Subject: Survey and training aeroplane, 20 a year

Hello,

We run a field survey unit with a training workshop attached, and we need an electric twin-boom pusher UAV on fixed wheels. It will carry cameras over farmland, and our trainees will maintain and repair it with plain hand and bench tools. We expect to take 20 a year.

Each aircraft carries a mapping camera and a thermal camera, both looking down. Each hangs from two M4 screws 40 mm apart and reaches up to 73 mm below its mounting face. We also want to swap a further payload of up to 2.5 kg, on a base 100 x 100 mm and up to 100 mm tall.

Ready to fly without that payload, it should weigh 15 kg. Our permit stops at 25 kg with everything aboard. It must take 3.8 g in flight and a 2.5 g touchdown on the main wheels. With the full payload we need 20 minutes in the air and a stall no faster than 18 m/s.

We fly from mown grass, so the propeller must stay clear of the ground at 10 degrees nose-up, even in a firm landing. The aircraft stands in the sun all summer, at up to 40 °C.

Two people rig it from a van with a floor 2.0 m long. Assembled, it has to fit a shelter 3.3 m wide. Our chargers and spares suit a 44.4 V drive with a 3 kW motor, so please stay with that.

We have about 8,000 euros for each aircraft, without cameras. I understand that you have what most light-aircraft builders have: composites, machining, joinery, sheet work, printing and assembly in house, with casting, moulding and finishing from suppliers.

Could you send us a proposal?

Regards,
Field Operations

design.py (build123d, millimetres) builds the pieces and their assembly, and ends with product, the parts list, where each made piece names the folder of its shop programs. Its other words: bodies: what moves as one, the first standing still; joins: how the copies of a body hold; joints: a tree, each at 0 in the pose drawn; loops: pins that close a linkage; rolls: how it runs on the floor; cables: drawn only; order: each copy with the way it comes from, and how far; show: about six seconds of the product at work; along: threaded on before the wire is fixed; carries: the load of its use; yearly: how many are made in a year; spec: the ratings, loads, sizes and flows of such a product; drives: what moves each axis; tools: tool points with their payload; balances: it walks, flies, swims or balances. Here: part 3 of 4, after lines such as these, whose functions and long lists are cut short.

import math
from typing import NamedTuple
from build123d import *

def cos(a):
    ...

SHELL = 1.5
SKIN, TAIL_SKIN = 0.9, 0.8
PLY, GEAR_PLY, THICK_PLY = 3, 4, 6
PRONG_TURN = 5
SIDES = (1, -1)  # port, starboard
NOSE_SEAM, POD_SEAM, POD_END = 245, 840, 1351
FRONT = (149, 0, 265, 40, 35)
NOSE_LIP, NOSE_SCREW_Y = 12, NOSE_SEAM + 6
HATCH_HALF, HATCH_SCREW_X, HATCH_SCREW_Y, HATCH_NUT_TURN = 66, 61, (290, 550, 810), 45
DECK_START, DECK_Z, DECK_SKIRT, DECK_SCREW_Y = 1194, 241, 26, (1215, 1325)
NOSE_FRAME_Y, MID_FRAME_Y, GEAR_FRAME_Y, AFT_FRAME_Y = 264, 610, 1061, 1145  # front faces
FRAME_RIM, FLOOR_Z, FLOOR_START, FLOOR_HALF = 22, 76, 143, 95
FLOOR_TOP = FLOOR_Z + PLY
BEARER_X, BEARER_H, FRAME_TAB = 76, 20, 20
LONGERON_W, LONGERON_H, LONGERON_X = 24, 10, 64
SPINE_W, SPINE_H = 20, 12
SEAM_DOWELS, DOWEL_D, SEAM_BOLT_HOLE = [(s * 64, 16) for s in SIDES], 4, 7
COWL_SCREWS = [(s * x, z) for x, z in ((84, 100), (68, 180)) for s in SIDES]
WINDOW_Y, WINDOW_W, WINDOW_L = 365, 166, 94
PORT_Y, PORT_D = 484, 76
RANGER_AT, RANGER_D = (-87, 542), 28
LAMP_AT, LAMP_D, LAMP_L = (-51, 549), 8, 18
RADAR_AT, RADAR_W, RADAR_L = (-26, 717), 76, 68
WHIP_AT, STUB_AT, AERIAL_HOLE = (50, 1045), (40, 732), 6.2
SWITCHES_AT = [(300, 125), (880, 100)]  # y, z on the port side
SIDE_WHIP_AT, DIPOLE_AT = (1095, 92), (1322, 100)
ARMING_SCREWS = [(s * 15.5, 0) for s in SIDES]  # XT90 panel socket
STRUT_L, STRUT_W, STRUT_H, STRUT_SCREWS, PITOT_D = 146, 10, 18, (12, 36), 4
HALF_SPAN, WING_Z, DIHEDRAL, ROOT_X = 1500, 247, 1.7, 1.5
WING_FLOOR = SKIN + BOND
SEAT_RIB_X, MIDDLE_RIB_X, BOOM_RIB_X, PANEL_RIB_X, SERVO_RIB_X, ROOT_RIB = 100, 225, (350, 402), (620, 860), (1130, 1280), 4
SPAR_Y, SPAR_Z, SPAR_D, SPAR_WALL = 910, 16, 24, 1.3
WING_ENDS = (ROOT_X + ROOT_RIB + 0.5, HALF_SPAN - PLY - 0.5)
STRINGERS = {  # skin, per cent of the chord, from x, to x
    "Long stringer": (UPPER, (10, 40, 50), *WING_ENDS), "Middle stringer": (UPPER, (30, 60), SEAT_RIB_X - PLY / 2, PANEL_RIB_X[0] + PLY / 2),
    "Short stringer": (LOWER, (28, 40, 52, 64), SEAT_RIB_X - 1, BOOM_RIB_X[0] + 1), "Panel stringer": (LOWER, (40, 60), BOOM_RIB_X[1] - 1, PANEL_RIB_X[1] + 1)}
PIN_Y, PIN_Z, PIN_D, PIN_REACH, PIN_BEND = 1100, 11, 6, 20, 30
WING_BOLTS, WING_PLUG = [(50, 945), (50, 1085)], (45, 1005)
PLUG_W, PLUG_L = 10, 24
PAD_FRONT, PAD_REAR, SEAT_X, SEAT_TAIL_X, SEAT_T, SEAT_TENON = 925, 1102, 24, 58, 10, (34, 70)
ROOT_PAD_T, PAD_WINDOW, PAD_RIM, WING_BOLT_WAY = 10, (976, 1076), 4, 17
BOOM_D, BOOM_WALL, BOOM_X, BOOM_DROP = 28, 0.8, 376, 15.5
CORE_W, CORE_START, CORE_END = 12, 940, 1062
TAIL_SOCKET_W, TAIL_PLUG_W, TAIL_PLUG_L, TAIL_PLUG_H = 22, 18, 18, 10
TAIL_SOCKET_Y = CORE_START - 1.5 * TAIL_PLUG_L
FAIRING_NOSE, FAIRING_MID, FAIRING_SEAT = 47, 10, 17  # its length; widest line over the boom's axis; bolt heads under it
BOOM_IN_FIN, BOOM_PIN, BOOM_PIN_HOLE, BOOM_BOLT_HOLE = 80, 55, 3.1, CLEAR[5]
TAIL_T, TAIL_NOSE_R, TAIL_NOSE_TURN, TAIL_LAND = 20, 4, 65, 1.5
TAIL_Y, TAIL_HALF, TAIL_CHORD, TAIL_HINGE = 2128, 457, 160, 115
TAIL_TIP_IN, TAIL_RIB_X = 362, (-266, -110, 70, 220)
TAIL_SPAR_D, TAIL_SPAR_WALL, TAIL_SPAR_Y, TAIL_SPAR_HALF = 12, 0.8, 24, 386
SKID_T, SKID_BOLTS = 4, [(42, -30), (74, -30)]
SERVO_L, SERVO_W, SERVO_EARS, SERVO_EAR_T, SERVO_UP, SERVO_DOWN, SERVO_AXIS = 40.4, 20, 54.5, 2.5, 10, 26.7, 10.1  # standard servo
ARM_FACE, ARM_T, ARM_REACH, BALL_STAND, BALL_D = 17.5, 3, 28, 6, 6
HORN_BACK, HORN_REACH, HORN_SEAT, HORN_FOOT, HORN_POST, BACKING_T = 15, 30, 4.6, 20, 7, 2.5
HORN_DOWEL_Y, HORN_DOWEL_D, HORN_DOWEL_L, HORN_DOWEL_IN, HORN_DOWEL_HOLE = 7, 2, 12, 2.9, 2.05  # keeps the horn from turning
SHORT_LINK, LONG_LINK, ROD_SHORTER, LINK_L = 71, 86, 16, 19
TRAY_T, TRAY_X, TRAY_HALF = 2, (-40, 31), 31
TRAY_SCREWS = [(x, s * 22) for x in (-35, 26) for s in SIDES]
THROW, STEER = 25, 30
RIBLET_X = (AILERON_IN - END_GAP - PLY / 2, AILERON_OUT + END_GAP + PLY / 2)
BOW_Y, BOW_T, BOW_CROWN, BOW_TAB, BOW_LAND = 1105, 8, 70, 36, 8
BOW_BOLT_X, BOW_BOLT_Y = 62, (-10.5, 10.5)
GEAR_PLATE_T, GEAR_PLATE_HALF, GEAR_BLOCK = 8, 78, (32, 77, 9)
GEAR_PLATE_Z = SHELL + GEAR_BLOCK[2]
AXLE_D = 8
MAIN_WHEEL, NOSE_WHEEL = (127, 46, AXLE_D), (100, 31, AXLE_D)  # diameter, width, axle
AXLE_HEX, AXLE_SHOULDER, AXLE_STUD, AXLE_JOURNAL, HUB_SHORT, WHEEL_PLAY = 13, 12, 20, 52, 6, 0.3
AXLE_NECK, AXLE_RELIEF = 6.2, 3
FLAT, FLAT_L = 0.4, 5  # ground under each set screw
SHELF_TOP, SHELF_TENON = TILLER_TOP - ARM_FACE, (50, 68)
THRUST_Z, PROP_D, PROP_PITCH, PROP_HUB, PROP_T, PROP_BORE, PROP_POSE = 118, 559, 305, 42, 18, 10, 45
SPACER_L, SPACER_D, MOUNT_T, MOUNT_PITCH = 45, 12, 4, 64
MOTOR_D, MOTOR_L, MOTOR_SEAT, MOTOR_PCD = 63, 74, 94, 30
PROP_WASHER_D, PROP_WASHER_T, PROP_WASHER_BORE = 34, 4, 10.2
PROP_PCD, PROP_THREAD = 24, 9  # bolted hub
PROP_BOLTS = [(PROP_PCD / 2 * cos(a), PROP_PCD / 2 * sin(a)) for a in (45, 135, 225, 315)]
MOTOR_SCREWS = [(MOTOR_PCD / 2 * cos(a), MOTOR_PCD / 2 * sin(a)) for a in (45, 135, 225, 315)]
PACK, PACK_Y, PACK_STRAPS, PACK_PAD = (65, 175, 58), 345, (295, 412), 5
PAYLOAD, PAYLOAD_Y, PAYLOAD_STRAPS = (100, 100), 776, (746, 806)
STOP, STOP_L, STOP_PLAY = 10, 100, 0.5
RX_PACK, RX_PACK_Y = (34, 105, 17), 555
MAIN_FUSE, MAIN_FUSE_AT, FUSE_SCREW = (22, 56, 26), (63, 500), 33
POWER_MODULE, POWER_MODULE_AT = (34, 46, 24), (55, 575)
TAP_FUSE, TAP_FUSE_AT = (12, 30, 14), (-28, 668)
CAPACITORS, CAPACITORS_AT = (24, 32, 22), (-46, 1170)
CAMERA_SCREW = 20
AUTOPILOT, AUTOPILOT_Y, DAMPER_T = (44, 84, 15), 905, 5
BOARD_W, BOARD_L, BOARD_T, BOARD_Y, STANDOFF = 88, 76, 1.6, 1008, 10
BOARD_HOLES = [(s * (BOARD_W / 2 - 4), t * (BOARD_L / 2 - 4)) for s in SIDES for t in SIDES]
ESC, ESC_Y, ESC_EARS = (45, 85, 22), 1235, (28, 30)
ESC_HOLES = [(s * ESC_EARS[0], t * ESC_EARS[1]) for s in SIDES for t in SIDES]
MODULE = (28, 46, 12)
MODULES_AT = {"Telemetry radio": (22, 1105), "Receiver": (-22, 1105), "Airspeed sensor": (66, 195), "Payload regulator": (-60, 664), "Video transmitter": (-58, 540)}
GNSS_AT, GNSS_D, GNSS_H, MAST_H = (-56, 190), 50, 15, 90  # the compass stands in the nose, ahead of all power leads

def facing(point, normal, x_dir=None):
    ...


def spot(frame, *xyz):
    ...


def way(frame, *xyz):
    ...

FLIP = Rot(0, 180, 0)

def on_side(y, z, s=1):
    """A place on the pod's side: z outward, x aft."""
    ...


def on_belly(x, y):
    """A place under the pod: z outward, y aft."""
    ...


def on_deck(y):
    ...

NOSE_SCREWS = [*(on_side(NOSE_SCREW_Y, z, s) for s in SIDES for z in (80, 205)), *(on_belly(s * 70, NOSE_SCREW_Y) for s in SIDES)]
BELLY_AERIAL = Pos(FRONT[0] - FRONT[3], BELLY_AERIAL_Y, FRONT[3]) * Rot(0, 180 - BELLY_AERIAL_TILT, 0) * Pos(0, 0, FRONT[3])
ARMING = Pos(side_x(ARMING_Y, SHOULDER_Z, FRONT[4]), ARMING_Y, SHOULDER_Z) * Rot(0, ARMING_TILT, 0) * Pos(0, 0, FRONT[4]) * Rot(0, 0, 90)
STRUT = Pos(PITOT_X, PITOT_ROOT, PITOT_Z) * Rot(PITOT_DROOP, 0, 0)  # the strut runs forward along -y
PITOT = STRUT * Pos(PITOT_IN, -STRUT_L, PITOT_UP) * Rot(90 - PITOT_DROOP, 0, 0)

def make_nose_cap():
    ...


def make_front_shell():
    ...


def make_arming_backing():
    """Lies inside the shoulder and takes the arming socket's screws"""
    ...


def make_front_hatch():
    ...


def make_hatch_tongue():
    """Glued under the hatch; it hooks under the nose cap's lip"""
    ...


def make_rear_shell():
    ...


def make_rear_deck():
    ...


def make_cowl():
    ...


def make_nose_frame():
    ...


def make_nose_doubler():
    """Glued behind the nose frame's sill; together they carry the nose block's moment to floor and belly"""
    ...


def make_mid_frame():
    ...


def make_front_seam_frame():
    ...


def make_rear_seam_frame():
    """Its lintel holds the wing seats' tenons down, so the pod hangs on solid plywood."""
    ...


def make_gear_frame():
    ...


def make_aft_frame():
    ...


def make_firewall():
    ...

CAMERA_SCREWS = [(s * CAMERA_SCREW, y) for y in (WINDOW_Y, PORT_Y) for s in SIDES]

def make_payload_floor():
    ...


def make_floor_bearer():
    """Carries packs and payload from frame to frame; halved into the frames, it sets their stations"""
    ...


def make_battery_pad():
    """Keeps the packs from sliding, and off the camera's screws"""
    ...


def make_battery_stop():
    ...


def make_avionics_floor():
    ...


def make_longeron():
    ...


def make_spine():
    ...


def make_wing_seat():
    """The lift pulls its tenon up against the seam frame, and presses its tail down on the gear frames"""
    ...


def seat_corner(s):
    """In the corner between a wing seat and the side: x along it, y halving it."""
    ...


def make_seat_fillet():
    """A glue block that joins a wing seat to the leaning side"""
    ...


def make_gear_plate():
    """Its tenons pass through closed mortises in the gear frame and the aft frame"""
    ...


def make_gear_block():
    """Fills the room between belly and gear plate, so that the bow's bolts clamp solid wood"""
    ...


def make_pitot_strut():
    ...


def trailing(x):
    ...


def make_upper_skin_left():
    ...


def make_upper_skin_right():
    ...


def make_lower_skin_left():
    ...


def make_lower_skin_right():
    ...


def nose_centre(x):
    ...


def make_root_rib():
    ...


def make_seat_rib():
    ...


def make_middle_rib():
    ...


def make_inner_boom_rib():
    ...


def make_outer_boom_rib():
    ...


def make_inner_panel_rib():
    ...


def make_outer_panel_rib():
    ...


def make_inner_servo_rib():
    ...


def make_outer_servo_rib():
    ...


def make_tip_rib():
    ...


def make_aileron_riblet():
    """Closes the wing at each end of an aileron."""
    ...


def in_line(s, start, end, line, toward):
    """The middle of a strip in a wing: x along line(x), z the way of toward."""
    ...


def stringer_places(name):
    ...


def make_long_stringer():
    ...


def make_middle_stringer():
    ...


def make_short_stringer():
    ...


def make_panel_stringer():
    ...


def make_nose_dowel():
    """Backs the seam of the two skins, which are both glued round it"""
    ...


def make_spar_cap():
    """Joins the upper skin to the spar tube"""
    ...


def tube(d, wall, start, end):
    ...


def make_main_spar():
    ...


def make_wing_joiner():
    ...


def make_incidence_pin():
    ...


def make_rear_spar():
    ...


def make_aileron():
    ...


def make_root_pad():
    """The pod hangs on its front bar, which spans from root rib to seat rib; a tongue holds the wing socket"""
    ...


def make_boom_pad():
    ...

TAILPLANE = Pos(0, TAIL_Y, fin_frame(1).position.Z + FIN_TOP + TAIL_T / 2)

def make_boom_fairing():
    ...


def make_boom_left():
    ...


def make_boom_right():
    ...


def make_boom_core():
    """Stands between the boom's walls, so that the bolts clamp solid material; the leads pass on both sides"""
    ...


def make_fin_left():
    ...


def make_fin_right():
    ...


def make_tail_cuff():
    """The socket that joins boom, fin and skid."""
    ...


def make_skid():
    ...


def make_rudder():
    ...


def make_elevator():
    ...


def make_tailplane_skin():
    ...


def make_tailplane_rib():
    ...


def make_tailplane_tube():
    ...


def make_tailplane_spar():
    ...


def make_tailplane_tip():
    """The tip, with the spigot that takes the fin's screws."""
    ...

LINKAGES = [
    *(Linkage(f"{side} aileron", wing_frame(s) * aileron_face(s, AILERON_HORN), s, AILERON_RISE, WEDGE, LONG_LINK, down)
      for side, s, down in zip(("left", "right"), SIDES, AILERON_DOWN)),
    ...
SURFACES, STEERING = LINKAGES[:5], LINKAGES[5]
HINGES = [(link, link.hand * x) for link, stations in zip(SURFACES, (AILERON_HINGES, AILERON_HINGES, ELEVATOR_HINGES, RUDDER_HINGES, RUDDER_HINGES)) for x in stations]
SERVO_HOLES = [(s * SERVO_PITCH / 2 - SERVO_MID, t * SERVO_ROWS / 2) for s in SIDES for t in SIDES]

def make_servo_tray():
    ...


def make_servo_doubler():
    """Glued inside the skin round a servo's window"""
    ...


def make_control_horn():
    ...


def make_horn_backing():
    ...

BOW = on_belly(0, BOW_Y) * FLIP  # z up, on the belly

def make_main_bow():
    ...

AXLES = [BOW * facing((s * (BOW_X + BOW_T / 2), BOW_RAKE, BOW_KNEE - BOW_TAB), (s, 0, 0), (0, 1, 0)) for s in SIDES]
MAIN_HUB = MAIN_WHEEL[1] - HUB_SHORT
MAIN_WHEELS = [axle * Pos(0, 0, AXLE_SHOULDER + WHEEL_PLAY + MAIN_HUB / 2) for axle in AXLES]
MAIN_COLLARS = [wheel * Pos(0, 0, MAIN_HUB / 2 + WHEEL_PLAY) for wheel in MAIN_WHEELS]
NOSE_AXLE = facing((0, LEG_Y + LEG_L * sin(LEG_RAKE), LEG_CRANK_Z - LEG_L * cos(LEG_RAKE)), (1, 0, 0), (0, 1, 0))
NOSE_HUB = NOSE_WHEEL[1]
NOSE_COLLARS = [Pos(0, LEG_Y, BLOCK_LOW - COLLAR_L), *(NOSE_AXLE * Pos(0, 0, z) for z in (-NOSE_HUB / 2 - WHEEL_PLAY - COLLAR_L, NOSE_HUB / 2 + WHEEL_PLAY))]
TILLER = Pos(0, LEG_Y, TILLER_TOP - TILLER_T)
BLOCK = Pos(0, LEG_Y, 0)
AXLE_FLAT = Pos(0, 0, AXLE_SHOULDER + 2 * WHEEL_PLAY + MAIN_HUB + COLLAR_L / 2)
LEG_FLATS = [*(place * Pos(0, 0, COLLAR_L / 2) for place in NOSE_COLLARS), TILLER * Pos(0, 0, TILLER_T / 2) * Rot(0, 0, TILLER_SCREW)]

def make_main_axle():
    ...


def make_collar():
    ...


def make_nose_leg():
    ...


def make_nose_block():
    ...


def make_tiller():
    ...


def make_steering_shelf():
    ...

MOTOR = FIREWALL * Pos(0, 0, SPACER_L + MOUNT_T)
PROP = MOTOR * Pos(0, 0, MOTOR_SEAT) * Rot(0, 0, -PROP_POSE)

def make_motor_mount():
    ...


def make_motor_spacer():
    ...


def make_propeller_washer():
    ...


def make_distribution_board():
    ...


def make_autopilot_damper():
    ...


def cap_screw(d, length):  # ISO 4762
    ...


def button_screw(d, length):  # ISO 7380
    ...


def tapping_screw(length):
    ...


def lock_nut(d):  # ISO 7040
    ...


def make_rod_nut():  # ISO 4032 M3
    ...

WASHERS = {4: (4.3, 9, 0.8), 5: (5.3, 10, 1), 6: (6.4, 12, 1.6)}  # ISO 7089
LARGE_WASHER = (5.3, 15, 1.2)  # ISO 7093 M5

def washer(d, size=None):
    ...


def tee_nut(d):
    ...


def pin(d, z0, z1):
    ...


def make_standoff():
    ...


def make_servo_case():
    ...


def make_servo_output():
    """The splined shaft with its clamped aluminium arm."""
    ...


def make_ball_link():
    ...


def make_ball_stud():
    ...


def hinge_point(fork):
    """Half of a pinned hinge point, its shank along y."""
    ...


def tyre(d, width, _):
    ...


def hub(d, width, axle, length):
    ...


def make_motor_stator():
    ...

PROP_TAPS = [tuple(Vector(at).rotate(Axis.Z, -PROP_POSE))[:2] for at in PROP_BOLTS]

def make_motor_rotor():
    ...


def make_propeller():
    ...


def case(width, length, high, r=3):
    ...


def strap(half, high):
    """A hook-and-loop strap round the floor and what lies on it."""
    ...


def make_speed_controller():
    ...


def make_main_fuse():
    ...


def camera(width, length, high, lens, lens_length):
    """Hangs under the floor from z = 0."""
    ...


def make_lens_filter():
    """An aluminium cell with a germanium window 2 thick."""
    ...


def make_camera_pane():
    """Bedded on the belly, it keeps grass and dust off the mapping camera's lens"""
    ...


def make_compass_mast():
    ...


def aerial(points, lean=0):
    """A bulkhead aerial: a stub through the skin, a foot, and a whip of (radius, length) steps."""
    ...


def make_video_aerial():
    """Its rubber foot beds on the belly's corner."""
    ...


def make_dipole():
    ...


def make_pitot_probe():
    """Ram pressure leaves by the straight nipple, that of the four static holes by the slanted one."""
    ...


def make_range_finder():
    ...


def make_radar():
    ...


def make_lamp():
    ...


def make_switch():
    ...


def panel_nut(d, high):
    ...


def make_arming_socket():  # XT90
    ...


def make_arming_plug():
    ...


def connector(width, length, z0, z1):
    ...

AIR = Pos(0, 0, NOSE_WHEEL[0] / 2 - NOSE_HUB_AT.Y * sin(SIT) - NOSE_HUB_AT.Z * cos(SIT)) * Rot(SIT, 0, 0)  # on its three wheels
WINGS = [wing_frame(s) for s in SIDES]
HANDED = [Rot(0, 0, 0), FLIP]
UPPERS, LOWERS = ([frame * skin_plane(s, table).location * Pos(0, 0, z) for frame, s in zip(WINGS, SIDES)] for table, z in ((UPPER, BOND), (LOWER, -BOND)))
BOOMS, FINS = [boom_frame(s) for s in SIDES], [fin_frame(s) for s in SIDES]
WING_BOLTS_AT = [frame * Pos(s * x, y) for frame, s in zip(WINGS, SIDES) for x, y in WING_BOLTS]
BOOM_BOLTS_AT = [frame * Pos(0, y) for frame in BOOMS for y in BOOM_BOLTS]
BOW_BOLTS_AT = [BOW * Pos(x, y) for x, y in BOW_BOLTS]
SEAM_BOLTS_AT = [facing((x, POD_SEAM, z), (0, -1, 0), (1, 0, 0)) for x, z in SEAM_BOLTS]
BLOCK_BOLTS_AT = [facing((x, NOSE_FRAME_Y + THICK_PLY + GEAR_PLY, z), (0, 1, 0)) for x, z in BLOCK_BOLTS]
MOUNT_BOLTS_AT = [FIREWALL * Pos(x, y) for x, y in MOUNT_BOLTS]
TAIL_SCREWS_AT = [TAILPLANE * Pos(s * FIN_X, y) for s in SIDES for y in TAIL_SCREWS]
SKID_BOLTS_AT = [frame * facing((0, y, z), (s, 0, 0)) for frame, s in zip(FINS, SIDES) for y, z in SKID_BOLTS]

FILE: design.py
CAMERA_SCREWS_AT = [Pos(x, y, FLOOR_TOP) for x, y in CAMERA_SCREWS]
BOARD_POSTS = [Pos(x, BOARD_Y + y, FLOOR_TOP) for x, y in BOARD_HOLES]
ESC_POSTS = [Pos(x, ESC_Y + y, FLOOR_TOP) for x, y in ESC_HOLES]
HATCH_SCREWS_AT = [Pos(s * HATCH_SCREW_X, y, FRONT[2]) for s in SIDES for y in HATCH_SCREW_Y]
STOPS = [Pos(0, y + s * (length / 2 + STOP_PLAY + STOP / 2), FLOOR_TOP + STOP / 2) for y, length in ((PACK_Y, PACK[1]), (PAYLOAD_Y, PAYLOAD[1])) for s in SIDES]
FUSE_SCREWS_AT = [Pos(*MAIN_FUSE_AT, FLOOR_TOP) * Pos(0, s * FUSE_SCREW) for s in SIDES]
SWITCHES = [on_side(*at) for at in SWITCHES_AT]
WING_PLUGS = [frame * Pos(s * WING_PLUG[0], WING_PLUG[1]) for frame, s in zip(WINGS, SIDES)]
PAD_TOP, ROOT_PAD_TOP, CHEEK = WING_FLOOR + THICK_PLY, WING_FLOOR + ROOT_PAD_T, SKID_T / 2 + 2
TAPPING_SCREWS = {
    "servo": [link.servo * Pos(x, y, SERVO_EAR_T) for link in LINKAGES for x, y in SERVO_HOLES],
    "nose": NOSE_SCREWS,
}
COVER_SCREWS = [on_deck(y) for y in DECK_SCREW_Y]
SET_SCREWS = [place * facing((AXLE_D / 2 - FLAT, 0, 0), (1, 0, 0)) for place in [axle * AXLE_FLAT for axle in AXLES] + LEG_FLATS]
RIBS = {"Root rib": make_root_rib, "Seat rib": make_seat_rib, "Middle rib": make_middle_rib, "Inner boom rib": make_inner_boom_rib, "Outer boom rib": make_outer_boom_rib,
        "Inner panel rib": make_inner_panel_rib, "Outer panel rib": make_outer_panel_rib, "Inner servo rib": make_inner_servo_rib,
        "Outer servo rib": make_outer_servo_rib, "Tip rib": make_tip_rib}


def in_wings(x, y=0, z=0):
    return [frame * Pos(s * x, y, z) for frame, s in zip(WINGS, SIDES)]


def copies(piece, places, *shift):
    return [AIR * place * (Pos(*shift) if shift else Pos()) * piece for place in places]


def raised(places, z):
    return [place * Pos(0, 0, z) for place in places]


def turned_over(places, z):
    return [place * Pos(0, 0, z) * FLIP for place in places]


if __name__ == "__main__":
    assembly = Compound(children=[
        AIR * make_nose_cap(),  # Nose cap-1
        AIR * make_front_shell(),  # Front shell-1
        AIR * Pos(0, 0, FRONT[2] - SHELL) * make_front_hatch(),  # Front hatch-1
        AIR * Pos(0, NOSE_SEAM + NOSE_LIP + 0.5, FRONT[2] - SHELL) * make_hatch_tongue(),  # Hatch tongue-1
        AIR * ARMING * make_arming_backing(),  # Arming backing-1
        AIR * make_rear_shell(),  # Rear shell-1
        AIR * make_rear_deck(),  # Rear deck-1
        AIR * make_cowl(),  # Cowl-1
        AIR * Pos(0, NOSE_FRAME_Y) * make_nose_frame(),  # Nose frame-1
        AIR * Pos(0, NOSE_FRAME_Y + THICK_PLY) * make_nose_doubler(),  # Nose doubler-1
        AIR * Pos(0, MID_FRAME_Y) * make_mid_frame(),  # Mid frame-1
        AIR * Pos(0, POD_SEAM - THICK_PLY) * make_front_seam_frame(),  # Front seam frame-1
        AIR * Pos(0, POD_SEAM) * make_rear_seam_frame(),  # Rear seam frame-1
        AIR * Pos(0, GEAR_FRAME_Y) * make_gear_frame(),  # Gear frame-1
        AIR * Pos(0, AFT_FRAME_Y) * make_aft_frame(),  # Aft frame-1
        AIR * Pos(0, POD_END - THICK_PLY) * make_firewall(),  # Firewall-1
        AIR * Pos(0, 0, FLOOR_Z) * make_payload_floor(),  # Payload floor-1
        *copies(make_floor_bearer(), [Pos(s * BEARER_X, 0) for s in SIDES]),  # Floor bearer
        AIR * Pos(0, PACK_Y, FLOOR_TOP) * make_battery_pad(),  # Battery pad-1
        *copies(make_battery_stop(), STOPS[:2]),  # Battery stop
        *copies(make_battery_stop(), STOPS[2:]),  # Payload stop
        AIR * Pos(0, 0, FLOOR_Z) * make_avionics_floor(),  # Avionics floor-1
        *copies(make_longeron(), [Pos(s * LONGERON_X, 0, FRONT[2] - SHELL - LONGERON_H / 2) * turn for s, turn in zip(SIDES, HANDED)]),  # Longeron
        AIR * on_deck(POD_END) * Pos(0, 0, -SHELL - SPINE_H / 2) * make_spine(),  # Spine-1
        *copies(make_wing_seat(), [place * turn for place, turn in zip(in_wings(0, 0, -SEAT_T / 2), HANDED)]),  # Wing seat
        *copies(make_seat_fillet(), [seat_corner(s) for s in SIDES]),  # Seat fillet
        AIR * BOW * Pos(0, 0, GEAR_PLATE_Z) * make_gear_plate(),  # Gear plate-1
        *copies(make_gear_block(), [BOW * Pos(s * BOW_BOLT_X, 0, SHELL) for s in SIDES]),  # Gear block
        AIR * STRUT * make_pitot_strut(),  # Pitot strut-1
        AIR * UPPERS[0] * make_upper_skin_left(),  # Upper skin left-1
        AIR * UPPERS[1] * make_upper_skin_right(),  # Upper skin right-1
        AIR * LOWERS[0] * make_lower_skin_left(),  # Lower skin left-1
        AIR * LOWERS[1] * make_lower_skin_right(),  # Lower skin right-1
        *copies(make_root_rib(), in_wings(ROOT_X + ROOT_RIB / 2)),  # Root rib
        *copies(make_seat_rib(), in_wings(SEAT_RIB_X)),  # Seat rib
        *copies(make_middle_rib(), in_wings(MIDDLE_RIB_X)),  # Middle rib
        *copies(make_inner_boom_rib(), in_wings(BOOM_RIB_X[0])),  # Inner boom rib
        *copies(make_outer_boom_rib(), in_wings(BOOM_RIB_X[1])),  # Outer boom rib
        *copies(make_inner_panel_rib(), in_wings(PANEL_RIB_X[0])),  # Inner panel rib
        *copies(make_outer_panel_rib(), in_wings(PANEL_RIB_X[1])),  # Outer panel rib
        *copies(make_inner_servo_rib(), in_wings(SERVO_RIB_X[0])),  # Inner servo rib
        *copies(make_outer_servo_rib(), in_wings(SERVO_RIB_X[1])),  # Outer servo rib
        *copies(make_tip_rib(), in_wings(HALF_SPAN - PLY / 2)),  # Tip rib
        *copies(make_aileron_riblet(), [frame * Pos(s * x, trailing(x)) for frame, s in zip(WINGS, SIDES) for x in RIBLET_X]),  # Aileron riblet
        *copies(make_main_spar(), [place * Rot(0, 90 * s, 0) for place, s in zip(in_wings(0, SPAR_Y, SPAR_Z), SIDES)]),  # Main spar

        *copies(make_spar_cap(), [place * Rot(0, 0, 90 - 90 * s) for place, s in zip(in_wings(0, SPAR_Y), SIDES)]),  # Spar cap
        *copies(make_long_stringer(), stringer_places("Long stringer")),  # Long stringer
        *copies(make_middle_stringer(), stringer_places("Middle stringer")),  # Middle stringer
        *copies(make_short_stringer(), stringer_places("Short stringer")),  # Short stringer
        *copies(make_panel_stringer(), stringer_places("Panel stringer")),  # Panel stringer
        *copies(make_nose_dowel(), [in_line(s, *WING_ENDS, nose_centre, Vector(0, 1)) for s in SIDES]),  # Nose dowel
        *copies(make_rear_spar(), [link.axis() * turn for link, turn in zip(LINKAGES, HANDED)]),  # Rear spar
        *copies(make_root_pad(), [place * turn for place, turn in zip(in_wings(0, 0, WING_FLOOR + ROOT_PAD_T / 2), HANDED)]),  # Root pad
        *copies(make_boom_pad(), in_wings(BOOM_X, 0, WING_FLOOR)),  # Boom pad
        AIR * Pos(0, SPAR_Y, WING_Z + SPAR_Z / cos(DIHEDRAL)) * make_wing_joiner(),  # Wing joiner-1
        AIR * Pos(0, PIN_Y, WING_Z + PIN_Z / cos(DIHEDRAL)) * make_incidence_pin(),  # Incidence pin-1
        *copies(make_aileron(), [link.surface for link in LINKAGES[:2]]),  # Aileron
        *copies(make_boom_fairing(), BOOMS),  # Boom fairing
        AIR * BOOMS[0] * make_boom_left(),  # Boom left-1
        AIR * BOOMS[1] * make_boom_right(),  # Boom right-1
        *copies(make_boom_core(), BOOMS),  # Boom core
        *copies(make_tail_cuff(), FINS),  # Tail cuff
        AIR * FINS[0] * make_fin_left(),  # Fin left-1
        AIR * FINS[1] * make_fin_right(),  # Fin right-1
        *copies(make_skid(), FINS),  # Skid
        *copies(make_rudder(), [link.surface for link in LINKAGES[3:5]]),  # Rudder
        AIR * TAILPLANE * make_tailplane_skin(),  # Tailplane skin-1
        *copies(make_tailplane_rib(), [TAILPLANE * Pos(x, 0) for x in TAIL_RIB_X]),  # Tailplane rib
        AIR * TAILPLANE * Pos(0, TAIL_SPAR_Y) * Rot(0, 90, 0) * make_tailplane_tube(),  # Tailplane tube-1
        AIR * TAILPLANE * Pos(0, TAIL_HINGE) * make_tailplane_spar(),  # Tailplane spar-1
        *copies(make_tailplane_tip(), [TAILPLANE * turn for turn in HANDED]),  # Tailplane tip
        AIR * LINKAGES[2].surface * make_elevator(),  # Elevator-1
        *copies(make_servo_tray(), [link.tray for link in SURFACES]),  # Servo tray
        *copies(make_servo_doubler(), [link.tray * Pos(0, 0, t) for link, t in zip(LINKAGES, (SKIN, SKIN, TAIL_SKIN))]),  # Servo doubler
        *copies(make_control_horn(), [link.horn for link in SURFACES]),  # Control horn
        *copies(make_horn_backing(), [link.backing for link in SURFACES]),  # Horn backing
        *copies(pin(HORN_DOWEL_D, 0, HORN_DOWEL_L), [link.horn for link in SURFACES], 0, HORN_DOWEL_Y, HORN_DOWEL_IN - HORN_DOWEL_L),  # Horn dowel
        AIR * BOW * make_main_bow(),  # Main bow-1
        *copies(make_main_axle(), AXLES),  # Main axle
        *copies(make_collar(), MAIN_COLLARS + NOSE_COLLARS),  # Collar
        AIR * make_nose_leg(),  # Nose leg-1
        AIR * BLOCK * make_nose_block(),  # Nose block-1
        AIR * TILLER * make_tiller(),  # Tiller-1
        AIR * Pos(0, 0, SHELF_TOP) * make_steering_shelf(),  # Steering shelf-1
        AIR * MOTOR * make_motor_mount(),  # Motor mount-1
        *copies(make_motor_spacer(), MOUNT_BOLTS_AT),  # Motor spacer
        AIR * PROP * Pos(0, 0, PROP_T) * make_propeller_washer(),  # Propeller washer-1
        AIR * Pos(0, BOARD_Y, FLOOR_TOP + STANDOFF) * make_distribution_board(),  # Distribution board-1
        AIR * Pos(0, AUTOPILOT_Y, FLOOR_TOP) * make_autopilot_damper(),  # Autopilot damper-1
        *copies(make_servo_case(), [link.servo for link in LINKAGES]),  # Servo case
        *copies(make_servo_output(), [link.output for link in LINKAGES]),  # Servo output
        *copies(make_ball_link(), [ball for link in LINKAGES for ball in link.balls]),  # Ball link
        *copies(make_ball_stud(), [ball for link in LINKAGES for ball in link.balls]),  # Ball stud
        *copies(pin(3, ROD_SHORTER - LONG_LINK, 0), [link.balls[0] * facing((ROD_SHORTER / 2, 0, 0), (-1, 0, 0)) for link in LINKAGES[:2]]),  # Long pushrod
        *copies(pin(3, ROD_SHORTER - SHORT_LINK, 0), [link.balls[0] * facing((ROD_SHORTER / 2, 0, 0), (-1, 0, 0)) for link in LINKAGES[2:]]),  # Short pushrod
        *copies(make_rod_nut(), [ball * facing((LINK_L, 0, 0), (1, 0, 0)) for link in LINKAGES for ball in link.balls]),  # Rod nut
        *copies(hinge_point(True), [link.axis() * Pos(x, 0) for link, x in HINGES]),  # Hinge fork
        *copies(hinge_point(False), [link.axis(link.pose) * Pos(x, 0) for link, x in HINGES]),  # Hinge tongue
        *copies(tyre(*MAIN_WHEEL), MAIN_WHEELS),  # Main tyre
        *copies(hub(*MAIN_WHEEL, MAIN_HUB), MAIN_WHEELS),  # Main hub
        AIR * NOSE_AXLE * tyre(*NOSE_WHEEL),  # Nose tyre-1
        AIR * NOSE_AXLE * hub(*NOSE_WHEEL, NOSE_HUB),  # Nose hub-1
        AIR * MOTOR * make_motor_stator(),  # Motor stator-1
        AIR * MOTOR * make_motor_rotor(),  # Motor rotor-1
        AIR * PROP * make_propeller(),  # Propeller-1
        *copies(case(*PACK, 4), [Pos(s * PACK[0] / 2, PACK_Y, FLOOR_TOP + PACK_PAD) for s in SIDES]),  # Drive battery
        *copies(case(*RX_PACK, 4), [Pos(s * RX_PACK[0] / 2, RX_PACK_Y, FLOOR_TOP) for s in SIDES]),  # Servo battery
        *copies(strap(PACK[0], PACK_PAD + PACK[2]), [Pos(0, y, FLOOR_TOP) for y in PACK_STRAPS]),  # Long strap
        AIR * Pos(0, RX_PACK_Y, FLOOR_TOP) * strap(RX_PACK[0], RX_PACK[2]),  # Short strap-1
        *copies(strap(PAYLOAD[0] / 2, 0), [Pos(0, y, FLOOR_TOP) for y in PAYLOAD_STRAPS]),  # Payload strap
        AIR * Pos(0, ESC_Y, FLOOR_TOP + STANDOFF) * make_speed_controller(),  # Speed controller-1
        AIR * Pos(*CAPACITORS_AT, FLOOR_TOP) * case(*CAPACITORS, 6),  # Capacitor bank-1
        AIR * Pos(*POWER_MODULE_AT, FLOOR_TOP) * case(*POWER_MODULE),  # Power module-1
        AIR * Pos(*MAIN_FUSE_AT, FLOOR_TOP) * make_main_fuse(),  # Main fuse-1
        AIR * Pos(*TAP_FUSE_AT, FLOOR_TOP) * case(*TAP_FUSE),  # Payload fuse-1
        AIR * Pos(0, AUTOPILOT_Y, FLOOR_TOP + DAMPER_T) * case(*AUTOPILOT),  # Autopilot-1
        AIR * Pos(*MODULES_AT["Telemetry radio"], FLOOR_TOP) * case(*MODULE),  # Telemetry radio-1
        AIR * Pos(*MODULES_AT["Receiver"], FLOOR_TOP) * case(*MODULE),  # Receiver-1
        AIR * Pos(*MODULES_AT["Airspeed sensor"], FLOOR_TOP) * case(*MODULE),  # Airspeed sensor-1
        AIR * Pos(*MODULES_AT["Payload regulator"], FLOOR_TOP) * case(*MODULE),  # Payload regulator-1
        AIR * Pos(*MODULES_AT["Video transmitter"], FLOOR_TOP) * case(*MODULE),  # Video transmitter-1
        AIR * Pos(*GNSS_AT, FLOOR_TOP) * make_compass_mast(),  # Compass mast-1
        AIR * Pos(*GNSS_AT, FLOOR_TOP + MAST_H) * pin(GNSS_D, 0, GNSS_H),  # Satellite receiver-1
        AIR * Pos(0, WINDOW_Y, FLOOR_Z) * camera(112, 64, 40, 56, 30),  # Mapping camera-1
        AIR * Pos(0, PORT_Y, FLOOR_Z) * camera(60, 60, 44, 48, 14),  # Thermal camera-1
        AIR * Pos(0, PORT_Y, FLOOR_Z - 58) * make_lens_filter(),  # Lens filter-1
        AIR * Pos(0, WINDOW_Y) * make_camera_pane(),  # Camera pane-1
        AIR * on_belly(*RANGER_AT) * make_range_finder(),  # Range finder-1
        AIR * on_belly(*RADAR_AT) * make_radar(),  # Radar altimeter-1
        AIR * on_belly(*LAMP_AT) * make_lamp(),  # Status lamp-1
        AIR * on_belly(*LAMP_AT) * Pos(0, 0, -SHELL - 2) * panel_nut(LAMP_D, 2),  # Lamp nut-1
        AIR * BELLY_AERIAL * make_video_aerial(),  # Video aerial-1
        AIR * on_belly(*WHIP_AT) * aerial([(1, 100), (2.2, 50)], 44),  # Belly whip-1
        AIR * on_side(*SIDE_WHIP_AT) * aerial([(1, 82)]),  # Side whip-1
        AIR * on_side(*DIPOLE_AT) * make_dipole(),  # Dipole-1
        AIR * Pos(*STUB_AT, FRONT[2]) * aerial([(4, 20), (3.5, 64)]),  # Stub aerial-1
        AIR * PITOT * make_pitot_probe(),  # Pitot probe-1
        *copies(make_switch(), SWITCHES, 0, 0, -SHELL),  # Switch
        *copies(panel_nut(12, 2.5), SWITCHES),  # Switch nut
        AIR * ARMING * make_arming_socket(),  # Arming socket-1
        AIR * ARMING * make_arming_plug(),  # Arming plug-1
        *copies(connector(PLUG_W, PLUG_L, WING_FLOOR, 12), WING_PLUGS),  # Wing socket
        *copies(connector(PLUG_W, PLUG_L, -14, WING_FLOOR), WING_PLUGS),  # Wing plug
        *copies(connector(TAIL_SOCKET_W, TAIL_PLUG_L, -TAIL_PLUG_H / 2, TAIL_PLUG_H / 2), BOOMS, 0, TAIL_SOCKET_Y, 0),  # Tail socket
        *copies(connector(TAIL_PLUG_W, TAIL_PLUG_L, 0.5 - TAIL_PLUG_H / 2, TAIL_PLUG_H / 2 - 0.5), BOOMS, 0, CORE_START - TAIL_PLUG_L / 2, 0),  # Tail plug
        *copies(tapping_screw(9.5), [place for places in TAPPING_SCREWS.values() for place in places]),  # Tapping screw
        *copies(tapping_screw(13), [link.tray * Pos(x, y, -TRAY_T) * FLIP for link in SURFACES for x, y in TRAY_SCREWS]),  # Tray screw
        *copies(tapping_screw(13), COVER_SCREWS),  # Cover screw
        *copies(tapping_screw(13), [ARMING * Pos(x, y, 2.5) for x, y in ARMING_SCREWS]),  # Socket screw
        *copies(button_screw(4, 14), HATCH_SCREWS_AT, 0, 0, WASHERS[4][2]),  # Hatch screw
        *copies(washer(4), HATCH_SCREWS_AT),  # Hatch washer
        *copies(Rot(0, 0, HATCH_NUT_TURN + PRONG_TURN) * tee_nut(4), turned_over(HATCH_SCREWS_AT, -SHELL - LONGERON_H)),  # M4 tee nut
        *copies(button_screw(3, 8), ESC_POSTS, 0, 0, STANDOFF + 3),  # Controller screw
        *copies(button_screw(3, 12), FUSE_SCREWS_AT, 0, 0, 3),  # Fuse screw
        *copies(lock_nut(3), turned_over(FUSE_SCREWS_AT, -PLY)),  # Fuse nut
        *copies(tapping_screw(13), [facing((x, POD_END - THICK_PLY, z), (0, -1, 0)) for x, z in COWL_SCREWS]),  # Cowl screw
        *copies(tapping_screw(19), [STRUT * facing((STRUT_W, -y, 0), (1, 0, 0)) for y in STRUT_SCREWS]),  # Strut screw
        *copies(button_screw(3, 20), [link.backing for link in SURFACES], 0, 0, BACKING_T),  # Horn screw
        *copies(button_screw(3, 14), SKID_BOLTS_AT, 0, 0, CHEEK),  # Skid screw
        *copies(lock_nut(3), turned_over(SKID_BOLTS_AT, -CHEEK)),  # Skid nut
        *copies(pin(3, 0, 32), [frame * facing((-16, BOOM_PIN, 0), (1, 0, 0)) for frame in FINS]),  # Cuff pin
        *copies(button_screw(4, 30), TAIL_SCREWS_AT, 0, 0, TAIL_T / 2),  # Tailplane screw
        *copies(tube(5, 0.5, -8, 0), TAIL_SCREWS_AT, 0, 0, -TAIL_T / 2),  # Fin insert
        *copies(button_screw(5, 40), turned_over(BOOM_BOLTS_AT, -FAIRING_SEAT)),  # Boom bolt
        *copies(cap_screw(5, 25), WING_BOLTS_AT, 0, 0, ROOT_PAD_TOP + LARGE_WASHER[2]),  # Wing bolt
        *copies(washer(5, LARGE_WASHER), WING_BOLTS_AT, 0, 0, ROOT_PAD_TOP),  # Wing washer
        *copies(cap_screw(5, 16), SEAM_BOLTS_AT, 0, 0, THICK_PLY + LARGE_WASHER[2]),  # Seam bolt
        *copies(washer(5, LARGE_WASHER), SEAM_BOLTS_AT, 0, 0, THICK_PLY),  # Seam washer
        *copies(pin(DOWEL_D, 0, 2 * THICK_PLY), [facing((x, POD_SEAM - THICK_PLY, z), (0, 1, 0)) for x, z in SEAM_DOWELS]),  # Seam dowel
        *copies(cap_screw(5, 65), MOUNT_BOLTS_AT, 0, 0, SPACER_L + MOUNT_T),  # Mount bolt
        *copies(washer(5), turned_over(MOUNT_BOLTS_AT, -THICK_PLY)),  # M5 washer
        *copies(lock_nut(5), turned_over(MOUNT_BOLTS_AT, -THICK_PLY - 1)),  # M5 nut
        *copies(Rot(0, 0, PRONG_TURN) * tee_nut(5), turned_over(WING_BOLTS_AT, -SEAT_T) + raised(BOOM_BOLTS_AT, BOOM_DROP + PAD_TOP) + turned_over(SEAM_BOLTS_AT, -THICK_PLY)),  # M5 tee nut
        *copies(Rot(0, 0, PRONG_TURN) * tee_nut(6), BOW_BOLTS_AT, 0, 0, GEAR_PLATE_Z + GEAR_PLATE_T),  # M6 tee nut
        *copies(washer(6), turned_over(BOW_BOLTS_AT, -BOW_T)),  # Bow washer
        *copies(button_screw(6, 30), turned_over(BOW_BOLTS_AT, -BOW_T - WASHERS[6][2])),  # Bow bolt
        *copies(lock_nut(8), turned_over(AXLES, -BOW_T)),  # Axle nut
        *copies(pin(3, -4, 0), SET_SCREWS[:-1], 0, 0, 4),  # Set screw
        AIR * SET_SCREWS[-1] * Pos(0, 0, 5) * pin(4, -5, 0),  # Tiller screw-1
        *copies(washer(4), BLOCK_BOLTS_AT),  # Block washer
        *copies(cap_screw(4, 25), BLOCK_BOLTS_AT, 0, 0, WASHERS[4][2]),  # Block screw
        *copies(button_screw(4, 10), [*turned_over([MOTOR * Pos(x, y) for x, y in MOTOR_SCREWS], -MOUNT_T), *CAMERA_SCREWS_AT]),  # M4 screw
        *copies(cap_screw(4, 30), [PROP * Pos(x, y, PROP_T + PROP_WASHER_T) for x, y in PROP_BOLTS]),  # Propeller screw
        *copies(make_standoff(), BOARD_POSTS + ESC_POSTS),  # Standoff
        *copies(button_screw(3, 6), raised(BOARD_POSTS, STANDOFF + BOARD_T) + turned_over(BOARD_POSTS + ESC_POSTS, -PLY)),  # Board screw
    ])


# ======== Product
def at(frame, *xyz):
    return [round(v, 3) for v in spot(AIR * frame, *xyz)]


def to(frame, *xyz):
    return [round(v, 5) for v in way(AIR * frame, *xyz).normalized()]


def names(piece, *numbers):
    return [f"{piece}-{n}" for n in numbers]


def run(piece, first, count):
    return names(piece, *range(first, first + count))


def tapping(use, first=0, count=None):
    uses = list(TAPPING_SCREWS)
    before = sum(len(TAPPING_SCREWS[u]) for u in uses[:uses.index(use)])
    return run("Tapping screw", before + first + 1, count or len(TAPPING_SCREWS[use]))


def hinges(piece, link):
    return [f"{piece}-{n + 1}" for n, (owner, _) in enumerate(HINGES) if owner is link]


def made(material, finish, *pieces):
    return {name: {"folder": name.lower().replace(" ", "_"), "material": material, "finish": finish} for name in pieces}


def bought(name, material, finish, grams, *threads):
    entry = {"bought": name, "material": material, "finish": finish, "grams": grams}
    return {**entry, "threads": list(threads)} if threads else entry


def thread(d, start, end, male=False, pitch=None):
    return {"male": male, "d": d, "pitch": pitch or {3: 0.5, 4: 0.7, 5: 0.8, 6: 1, 8: 1.25, 10: 1.5}[d], "from": list(start), "to": list(end)}


POD = Pos()
WHITE, NAVY, BLACK = "#d9d8d4 paint", "#0d1228 paint", "#111214 paint"
SERVO = "hobby servo standard 70 g, brushless, metal gears, 4.5 N m at 7.4 V, 5 A stalled, with aluminium arm and detachable lead"
LINK, HINGE_POINT = "nylon ball link M3 with ball stud", "nylon hinge point 5 x 44, steel pin"
OUTRUNNER = "brushless outrunner motor 6374, 160 KV, 44.4 V 3000 W, with four-bolt propeller hub"
THERMAL = "thermal camera 12 V 3 W with germanium window, video output and serial port"
pieces = {
    **made("PA12", BLACK, "Nose cap", "Tailplane tip"), **made("PA12", NAVY, "Fin left", "Fin right"),
    **made("PA12", WHITE, "Cowl", "Boom fairing", "Tail cuff"), **made("PA12", "black plastic", "Servo tray", "Servo doubler", "Boom core", "Hatch tongue", "Arming backing"),
    **made("ASA", NAVY, "Front shell", "Front hatch"), **made("ASA", BLACK, "Tailplane skin"),
    **made("ASA", WHITE, "Rear shell", "Rear deck", "Skid", "Upper skin left", "Upper skin right", "Lower skin left", "Lower skin right"),
    **made("plywood", "plywood", "Nose frame", "Nose doubler", "Mid frame", "Front seam frame", "Gear frame", "Aft frame", "Firewall", "Avionics floor", "Wing seat",
           "Gear plate", "Gear block", "Floor bearer", "Spar cap", "Steering shelf", "Root pad", "Boom pad", "Tailplane rib", *list(RIBS)[:-1]),
    **made("plywood", WHITE, "Rear seam frame", "Aileron riblet"), **made("plywood", NAVY, "Tip rib"), **made("plywood", BLACK, "Payload floor"),
    **made("spruce", "spruce", "Longeron", "Spine", "Battery stop", "Seat fillet", "Nose dowel", *STRINGERS),
    **made("spruce", WHITE, "Aileron", "Rear spar"),
    **made("spruce", BLACK, "Elevator", "Tailplane spar"), **made("spruce", NAVY, "Rudder"), **made("beech", "beech", "Pitot strut"),
    **made("aluminium 7075-T6", "aluminium", "Main spar", "Wing joiner"), **made("aluminium 7075-T6", BLACK, "Main bow"),
    **made("aluminium 7075-T6", BLACK, "Boom left", "Boom right"),
    **made("aluminium 6061-T6", "aluminium", "Incidence pin", "Tailplane tube", "Tiller", "Motor mount", "Motor spacer", "Propeller washer"),
    **made("aluminium 6061-T6", "#a3121e anodised", "Control horn", "Horn backing"),
    **made("alloy steel 42CrMo4", "zinc steel", "Main axle"),
    **made("stainless steel 303", "stainless steel", "Collar"), **made("stainless spring steel 301", "stainless steel", "Nose leg"),
    **made("acetal (POM)", "black plastic", "Nose block"), **made("FR4", "green", "Distribution board"), **made("foam", "black foam", "Autopilot damper", "Battery pad"),
    "Servo case": bought(SERVO, "aluminium", "#8d8f94 anodised", 64),
    "Servo output": bought(SERVO, "aluminium", "black anodised", 6, thread(3, (ARM_REACH, 0, ARM_FACE), (ARM_REACH, 0, ARM_FACE - ARM_T))),
    "Ball link": bought(LINK, "PA6", "black plastic", 0.6, thread(3, (LINK_L, 0, 0), (7, 0, 0))),
    "Ball stud": bought(LINK, "stainless steel", "chrome", 1.3, thread(3, (0, 0, -BALL_STAND), (0, 0, -BALL_STAND - 4), True)),
    "Long pushrod": {"bought": f"ROD M3x{LONG_LINK - ROD_SHORTER}"}, "Short pushrod": {"bought": f"ROD M3x{SHORT_LINK - ROD_SHORTER}"},
    "Hinge fork": bought(HINGE_POINT, "PA6", "white plastic", 0.6), "Hinge tongue": bought(HINGE_POINT, "PA6", "white plastic", 0.5),
    "Main tyre": bought("model aircraft wheel 127 x 46, bore 8, plain bearing", "rubber", "#4a4843 rubber", 130),
    "Main hub": bought("model aircraft wheel 127 x 46, bore 8, plain bearing", "PA6", "black plastic", 45),
    "Nose tyre": bought("model aircraft wheel 100 x 31, bore 8, plain bearing", "rubber", "#4a4843 rubber", 60),
    "Nose hub": bought("model aircraft wheel 100 x 31, bore 8, plain bearing", "PA6", "black plastic", 22),
    "Motor stator": bought(OUTRUNNER, "copper on silicon steel", "copper", 470, *(thread(4, (x, y, 0), (x, y, 6)) for x, y in MOTOR_SCREWS)),
    "Motor rotor": bought(OUTRUNNER, "aluminium and steel", "black anodised", 350, *(thread(4, (x, y, MOTOR_SEAT), (x, y, MOTOR_SEAT - PROP_THREAD)) for x, y in PROP_TAPS)),
    "Propeller": bought("beech propeller 22 x 12, right-handed, bore 10, drilled for four M4", "beech", "#c9773f paint", 115),
    "Drive battery": bought("lithium polymer pack 6S 22.2 V 10 Ah 15C, with balance lead and XT90 plug", "lithium polymer", "#27408b plastic", 1350),
    "Servo battery": bought("lithium polymer pack 2S 7.4 V 2.2 Ah 25C, with balance lead and XT60 plug", "lithium polymer", "#27408b plastic", 120),
    "Long strap": bought("hook-and-loop strap 20 x 450", "fabric", "black fabric", 8), "Short strap": bought("hook-and-loop strap 20 x 220", "fabric", "black fabric", 4),
    "Payload strap": bought("hook-and-loop strap 20 x 450", "fabric", "black fabric", 8),
    "Speed controller": bought("brushless speed controller 14S 60 V 100 A, with programmable motor current limit, low-voltage and thermal cut-off", "aluminium", "black anodised", 125),
    "Capacitor bank": bought("low-ESR capacitor bank 4 x 470 uF 63 V for speed controllers", "aluminium", "black plastic", 24),
    "Power module": bought("autopilot power module 60 V 100 A, with voltage and current sensor and 5.2 V 3 A supply", "ABS", "black plastic", 28),
    "Video transmitter": bought("video transmitter 2.4 GHz 12 V 4 W, two inputs, with heat sink", "aluminium", "black anodised", 24),
    "Compass mast": bought("GNSS mast 90, glass-fibre rod with nylon foot and platform", "PA6", "black plastic", 9),
    "Main fuse": bought("bolt-down fuse 100 A 58 V in a covered holder", "PA6", "black plastic", 35),
    "Payload fuse": bought("blade fuse 3 A 58 V in a covered holder", "PA6", "black plastic", 6),
    "Autopilot": bought("autopilot 5 V 2.5 W, two supply inputs with battery sensing, 14 servo outputs", "ABS", "dark grey plastic", 40),
    "Telemetry radio": bought("telemetry radio 433 MHz 5 V 1 W, serial port, two aerial sockets", "ABS", "black plastic", 22), "Receiver": bought("radio control receiver 868 MHz 5 V 0.5 W", "ABS", "black plastic", 15),
    "Airspeed sensor": bought("differential airspeed sensor 5 V 0.05 W, two hose barbs", "ABS", "black plastic", 12), "Payload regulator": bought("step-down regulator 60 V to 12 V 5 A", "aluminium", "black anodised", 30),
    "Satellite receiver": bought("GNSS receiver with compass 5 V 0.6 W", "ABS", "black plastic", 32),
    "Mapping camera": bought("mapping camera with lens 12 V 6 W, trigger input, exposure and video outputs", "aluminium", "black plastic", 480, *(thread(4, (s * CAMERA_SCREW, 0, 0), (s * CAMERA_SCREW, 0, -8)) for s in SIDES)),
    "Thermal camera": bought(THERMAL, "aluminium", "black anodised", 220, *(thread(4, (s * CAMERA_SCREW, 0, 0), (s * CAMERA_SCREW, 0, -8)) for s in SIDES)),
    "Lens filter": bought(THERMAL, "aluminium and germanium", "#a3122e anodised", 47),
    "Camera pane": bought("clear cast acrylic pane 182 x 110 x 1.5, corners R14, cut to size", "acrylic", "clear plastic", 35),
    "Range finder": bought("laser range finder 5 V 1 W", "aluminium", "aluminium", 30), "Radar altimeter": bought("radar altimeter 12 V 2 W", "ABS", "#16306e plastic", 45),
    "Status lamp": bought("panel indicator lamp 8 mm, LED, 5 V DC, white", "brass", "nickel plated", 4, thread(LAMP_D, (0, 0, 0), (0, 0, -LAMP_L), True, 0.75)),
    "Lamp nut": bought("panel nut M8 x 0.75", "brass", "nickel plated", 0.6, thread(LAMP_D, (0, 0, 0), (0, 0, 2), False, 0.75)),
    "Video aerial": bought("stick aerial 2.4 GHz, bulkhead", "ABS", "dark grey plastic", 10), "Stub aerial": bought("stub aerial 868 MHz, bulkhead", "ABS", "black plastic", 8),
    "Belly whip": bought("swept whip aerial 433 MHz, bulkhead", "stainless steel", "stainless steel", 8), "Side whip": bought("whip aerial 868 MHz, bulkhead", "stainless steel", "black plastic", 5),
    "Dipole": bought("extended dipole aerial 433 MHz, 0.7 wave, matched to 50 ohms in its centre boss, bulkhead", "stainless steel", "stainless steel", 28), "Pitot probe": bought("pitot-static probe 4 x 100, two hose nipples 2", "stainless steel", "stainless steel", 7),
    "Switch": bought("toggle switch M12, on-off, DPST, 25 A 12 V DC", "brass", "chrome", 30, thread(12, (0, 0, 0), (0, 0, 12), True, 1)),
    "Switch nut": bought("panel nut M12 x 1", "brass", "nickel plated", 1.5, thread(12, (0, 0, 0), (0, 0, 2.5), False, 1)),
    "Arming socket": bought("XT90 panel socket 90 A, anti-spark, two screw holes", "PA6", "yellow plastic", 14), "Arming plug": bought("XT90 loop plug 90 A", "PA6", "black plastic", 18),
    "Wing socket": bought("nine-pin wing connector, 10 A a pin, keyed and latched", "PA6", "green plastic", 3), "Wing plug": bought("nine-pin wing connector, 10 A a pin, keyed and latched", "PA6", "green plastic", 3),
    "Tail socket": bought("six-pin blind-mate socket, 7.5 A a pin, floating contacts", "PA6", "black plastic", 3), "Tail plug": bought("six-pin blind-mate plug, 7.5 A a pin, tapered nose", "PA6", "black plastic", 3),
    "Seam washer": bought("large washer M5 ISO 7093, 5.3 x 15 x 1.2", "mild steel", "zinc steel", 1.5),
    "M4 tee nut": bought("tee nut M4 x 8, four prongs, steel", "mild steel", "zinc steel", 1.8, thread(4, (0, 0, -6.9), (0, 0, 1.1))),
    "M5 tee nut": bought("tee nut M5 x 8, four prongs, steel", "mild steel", "zinc steel", 2.7, thread(5, (0, 0, -6.8), (0, 0, 1.2))),
    "M6 tee nut": bought("tee nut M6 x 9, four prongs, steel", "mild steel", "zinc steel", 3.8, thread(6, (0, 0, -7.7), (0, 0, 1.3))),
    "Standoff": bought("hexagon standoff M3 x 10, female-female, 5.5 across flats, brass", "brass", "brass", 1.76, thread(3, (0, 0, 0), (0, 0, 5)), thread(3, (0, 0, 10), (0, 0, 5))),
    **{name: {"bought": size} for name, size in {
        "Tapping screw": "TAPPING 2.9x9.5", "Cowl screw": "TAPPING 2.9x13", "Strut screw": "TAPPING 2.9x19", "Horn screw": "ISO7380 M3x20", "Skid screw": "ISO7380 M3x14",
        "Cover screw": "TAPPING 2.9x13", "Fuse screw": "ISO7380 M3x12", "Fuse nut": "ISO10511 M3", "Tiller screw": "ISO4026 M4x5",
        "Rod nut": "ISO4032 M3", "Tray screw": "TAPPING 2.9x13", "Controller screw": "ISO7380 M3x8", "Socket screw": "TAPPING 2.9x13",
        "Hatch screw": "ISO7380 M4x14", "Hatch washer": "ISO7089 M4", "Horn dowel": "ISO2338 2x12", "Seam dowel": "ISO2338 4x12",
        "Skid nut": "ISO10511 M3", "Cuff pin": "ISO2338 3x32", "Tailplane screw": "ISO7380 M4x30", "Fin insert": "INSERT M4x8", "Boom bolt": "ISO7380 M5x40",
        "Wing bolt": "ISO4762 M5x25", "Seam bolt": "ISO4762 M5x16", "Mount bolt": "ISO4762 M5x65", "M5 washer": "ISO7089 M5", "M5 nut": "ISO7040 M5",
        "Bow washer": "ISO7089 M6", "Bow bolt": "ISO7380 M6x30", "Axle nut": "ISO7040 M8", "Set screw": "ISO4026 M3x4", "Block washer": "ISO7089 M4",
        "Block screw": "ISO4762 M4x25", "M4 screw": "ISO7380 M4x10", "Propeller screw": "ISO4762 M4x30", "Board screw": "ISO7380 M3x6"}.items()},
}
# Screws in tapped metal, set screws and ball studs go in with threadlocker, which is not listed
pieces["Payload stop"] = dict(pieces["Battery stop"])
pieces["Wing washer"] = dict(pieces["Seam washer"])
pieces["Cowl"]["inside"] = "black plastic"
pieces["Main axle"]["threads"] = [thread(8, (0, 0, -AXLE_STUD), (0, 0, -AXLE_RELIEF), True)]

# ---- Bodies, joints and drives
SURFACE_COPIES = ["Aileron-1", "Aileron-2", "Elevator-1", "Rudder-1", "Rudder-2"]
PUSHRODS = names("Long pushrod", 1, 2) + names("Short pushrod", 1, 2, 3, 4)
bodies, joints, loops, drives = {"airframe": []}, [], [], []

for n, link in enumerate(LINKAGES, 1):
    steers = link is STEERING
    bodies[link.name] = [f"Ball stud-{2 * n}"] + (["Nose leg-1", "Tiller-1", "Tiller screw-1", *run("Collar", 3, 3), *run("Set screw", 3, 3)] if steers else
                                                 [SURFACE_COPIES[n - 1], f"Control horn-{n}", f"Horn backing-{n}", f"Horn screw-{n}", f"Horn dowel-{n}", *hinges("Hinge tongue", link)])
    bodies[f"{link.name} arm"] = [f"Servo output-{n}", f"Ball stud-{2 * n - 1}"]
    bodies[f"{link.name} rod"] = [PUSHRODS[n - 1], *run("Ball link", 2 * n - 1, 2), *run("Rod nut", 2 * n - 1, 2)]
    axis, throw = to(link.face, -1, 0, 0), STEER if steers else THROW
    first = next((x for owner, x in HINGES if owner is link), -30)
    joints += [
        {"name": link.name, "type": "hinge", "on": "airframe", "moves": link.name, "at": at(link.axis(), first, 0, 0), "axis": axis, "range": [-throw - link.pose, throw - link.pose]},
        {"name": f"{link.name} arm", "type": "hinge", "on": "airframe", "moves": f"{link.name} arm", "at": at(link.servo, 0, 0, SERVO_UP), "axis": axis},
        {"name": f"{link.name} rod", "type": "hinge", "on": f"{link.name} arm", "moves": f"{link.name} rod", "at": at(link.balls[0], 0, 0, 0), "axis": axis}]
    loops.append({"between": [f"{link.name} rod", link.name], "at": at(link.balls[1], 0, 0, 0), "axis": axis})
    drives.append({"joint": link.name, "by": [f"Servo case-{n}", f"Servo output-{n}"], "rated": 1.3, "peak": 4.5 if steers else 3.9, "speed": 380})  # at the joint, at the link's worst lever
bodies["propeller"] = ["Motor rotor-1", "Propeller-1", "Propeller washer-1", *run("Propeller screw", 1, 4)]
joints.append({"name": "propeller", "type": "hinge", "on": "airframe", "moves": "propeller", "at": at(MOTOR, 0, 0, MOTOR_L / 2), "axis": to(MOTOR, 0, 0, -1)})  # clockwise from behind
drives.append({"joint": "propeller", "by": ["Motor stator-1", "Motor rotor-1"], "rated": 3, "peak": 4, "speed": 37700})  # 68 A at 6280 rpm, for 110 N of thrust
WHEELS = [("left wheel", "airframe", MAIN_WHEELS[0], "Main tyre-1", "Main hub-1"), ("right wheel", "airframe", MAIN_WHEELS[1], "Main tyre-2", "Main hub-2"),
          ("nose wheel", "steering", NOSE_AXLE, "Nose tyre-1", "Nose hub-1")]
for name, carrier, place, *parts in WHEELS:
    bodies[name] = parts
    joints.append({"name": name, "type": "hinge", "on": carrier, "moves": name, "at": at(place, 0, 0, 0), "axis": [1, 0, 0]})


# ---- Joins
def bonded(piece, *others, how="glue"):
    return [[piece, other, how] for other in others]


def stringers(n, *kinds):
    """The copies of these kinds in wing n."""
    return [copy for kind in kinds for count in [len(STRINGERS[kind][1])] for copy in run(kind, (n - 1) * count + 1, count)]


FRONT_FRAMES = ["Nose frame-1", "Mid frame-1", "Front seam frame-1"]
REAR_FRAMES = ["Rear seam frame-1", "Gear frame-1", "Aft frame-1", "Firewall-1"]
joins = [
    *bonded("Front shell-1", *FRONT_FRAMES, "Longeron-1", "Longeron-2"), *bonded("Front hatch-1", "Hatch tongue-1"), *bonded("Front shell-1", "Arming backing-1"),
    *bonded("Payload floor-1", *FRONT_FRAMES, *(copy for piece in ("Battery stop", "Payload stop", "Floor bearer") for copy in names(piece, 1, 2))),
    *bonded("Floor bearer-1", *FRONT_FRAMES), *bonded("Floor bearer-2", *FRONT_FRAMES), *bonded("Rear seam frame-1", *run("M5 tee nut", 9, 4), "Seam dowel-1", "Seam dowel-2"),
    *bonded("Longeron-1", *FRONT_FRAMES), *bonded("Longeron-2", *FRONT_FRAMES), *bonded("Nose frame-1", "Steering shelf-1"),
    *bonded("Nose doubler-1", "Nose frame-1", "Payload floor-1", "Front shell-1"),
    *bonded("Rear shell-1", *REAR_FRAMES, "Gear block-1", "Gear block-2", "Seat fillet-1", "Seat fillet-2"), *bonded("Avionics floor-1", *REAR_FRAMES),
    *bonded("Spine-1", "Aft frame-1", "Firewall-1"), *bonded("Pitot strut-1", "Pitot probe-1"),
    # Bedded in silicone, which peels
    *bonded("Front shell-1", "Range finder-1", "Radar altimeter-1", "Camera pane-1"),
    # On adhesive pads, which peel
    *bonded("Payload floor-1", "Airspeed sensor-1", "Payload regulator-1", "Payload fuse-1", "Power module-1", "Video transmitter-1", "Battery pad-1", "Compass mast-1"),
    *bonded("Compass mast-1", "Satellite receiver-1"),
    *bonded("Avionics floor-1", "Autopilot damper-1", "Telemetry radio-1", "Receiver-1", "Capacitor bank-1"), *bonded("Autopilot damper-1", "Autopilot-1"),
    # Each aerial is held by its own bulkhead nut
    *bonded("Front shell-1", "Video aerial-1"), *bonded("Front hatch-1", "Stub aerial-1"), *bonded("Rear shell-1", "Belly whip-1", "Side whip-1", "Dipole-1"),
    # Its sprung contacts hold the arming plug, and a hand pulls it
    *bonded("Arming socket-1", "Arming plug-1", how="press"),
    # The straps close by hook and loop
    *(join for strap_copy, packs in (("Long strap-1", "Drive battery"), ("Long strap-2", "Drive battery"), ("Short strap-1", "Servo battery"))
      for join in bonded(strap_copy, *names(packs, 1, 2), how="tie")),
    *bonded("Payload floor-1", *names("Payload strap", 1, 2), how="tie"),
    *bonded("Tailplane skin-1", *run("Tailplane rib", 1, 4), "Tailplane spar-1", "Tailplane tip-1", "Tailplane tip-2", "Servo doubler-3"),
    *bonded("Tailplane tube-1", *run("Tailplane rib", 1, 4), "Tailplane tip-1", "Tailplane tip-2"),
    *bonded("Tailplane spar-1", *hinges("Hinge fork", LINKAGES[2])), *bonded("Root rib-1", "Incidence pin-1"), *bonded("Main spar-1", "Wing joiner-1"),
    *bonded("Gear plate-1", "Gear frame-1", "Aft frame-1", "Gear block-1", "Gear block-2", *run("M6 tee nut", 1, 4)),
]
for link, surface, n in zip(SURFACES, SURFACE_COPIES, range(1, 6)):
    joins += bonded(surface, *hinges("Hinge tongue", link)) + bonded(f"Control horn-{n}", f"Horn dowel-{n}")
for n, side in enumerate(("left", "right"), 1):
    ribs, riblets = [f"{name}-{n}" for name in RIBS], run("Aileron riblet", 2 * n - 1, 2)
    joins += [
        *bonded(f"Lower skin {side}-1", *ribs, *riblets, f"Rear spar-{n}", f"Root pad-{n}", f"Boom pad-{n}", f"Servo doubler-{n}", f"Boom fairing-{n}"),
        *bonded(f"Upper skin {side}-1", *ribs, *riblets, f"Rear spar-{n}", f"Lower skin {side}-1"), *bonded(f"Main spar-{n}", *ribs[:-2]),
        *bonded(f"Spar cap-{n}", f"Main spar-{n}", f"Upper skin {side}-1"), *bonded(f"Nose dowel-{n}", f"Upper skin {side}-1", f"Lower skin {side}-1"),
        *bonded(f"Upper skin {side}-1", *stringers(n, "Long stringer", "Middle stringer")), *bonded(f"Lower skin {side}-1", *stringers(n, "Short stringer", "Panel stringer")),
        *bonded(f"Root pad-{n}", *ribs[:2], f"Wing socket-{n}"), *bonded(f"Boom pad-{n}", *ribs[3:5]),
        *bonded(f"Rear spar-{n}", *hinges("Hinge fork", LINKAGES[n - 1])), *bonded(f"Wing seat-{n}", *REAR_FRAMES[:3]),
        *bonded(f"Longeron-{n}", *run("M4 tee nut", 3 * n - 2, 3)),
        *bonded(f"Wing seat-{n}", f"Seat fillet-{n}", *run("M5 tee nut", 2 * n - 1, 2)), *bonded(f"Boom pad-{n}", *run("M5 tee nut", 2 * n + 3, 2)),
        *bonded(f"Boom fairing-{n}", f"Tail socket-{n}"), *bonded(f"Boom core-{n}", f"Boom {side}-1", f"Tail plug-{n}"),
        *bonded(f"Tail cuff-{n}", f"Boom {side}-1", f"Fin {side}-1", f"Cuff pin-{n}"),
        *bonded(f"Fin {side}-1", *hinges("Hinge fork", LINKAGES[2 + n])),
        *bonded(f"Fin {side}-1", *run("Fin insert", 2 * n - 1, 2), how="press"),  # knurled, and melted in
    ]


# ---- Order of assembly
def put(parts, frame=None, direction=(0, 0, 1), travel=40):
    step = {"put": [parts] if isinstance(parts, str) else list(parts)}
    return {**step, "from": to(frame, *direction), "travel": travel} if frame is not None else step


def put_by(parts, frame, *moves):
    return {"put": [parts], "path": [[round(v, 3) for v in way(AIR * frame, *move)] for move in moves]}


def group(name, *steps):
    return {"group": name, "steps": list(steps)}


UP, DOWN, AFT, AHEAD, PORT = (0, 0, 1), (0, 0, -1), (0, 1, 0), (0, -1, 0), (1, 0, 0)
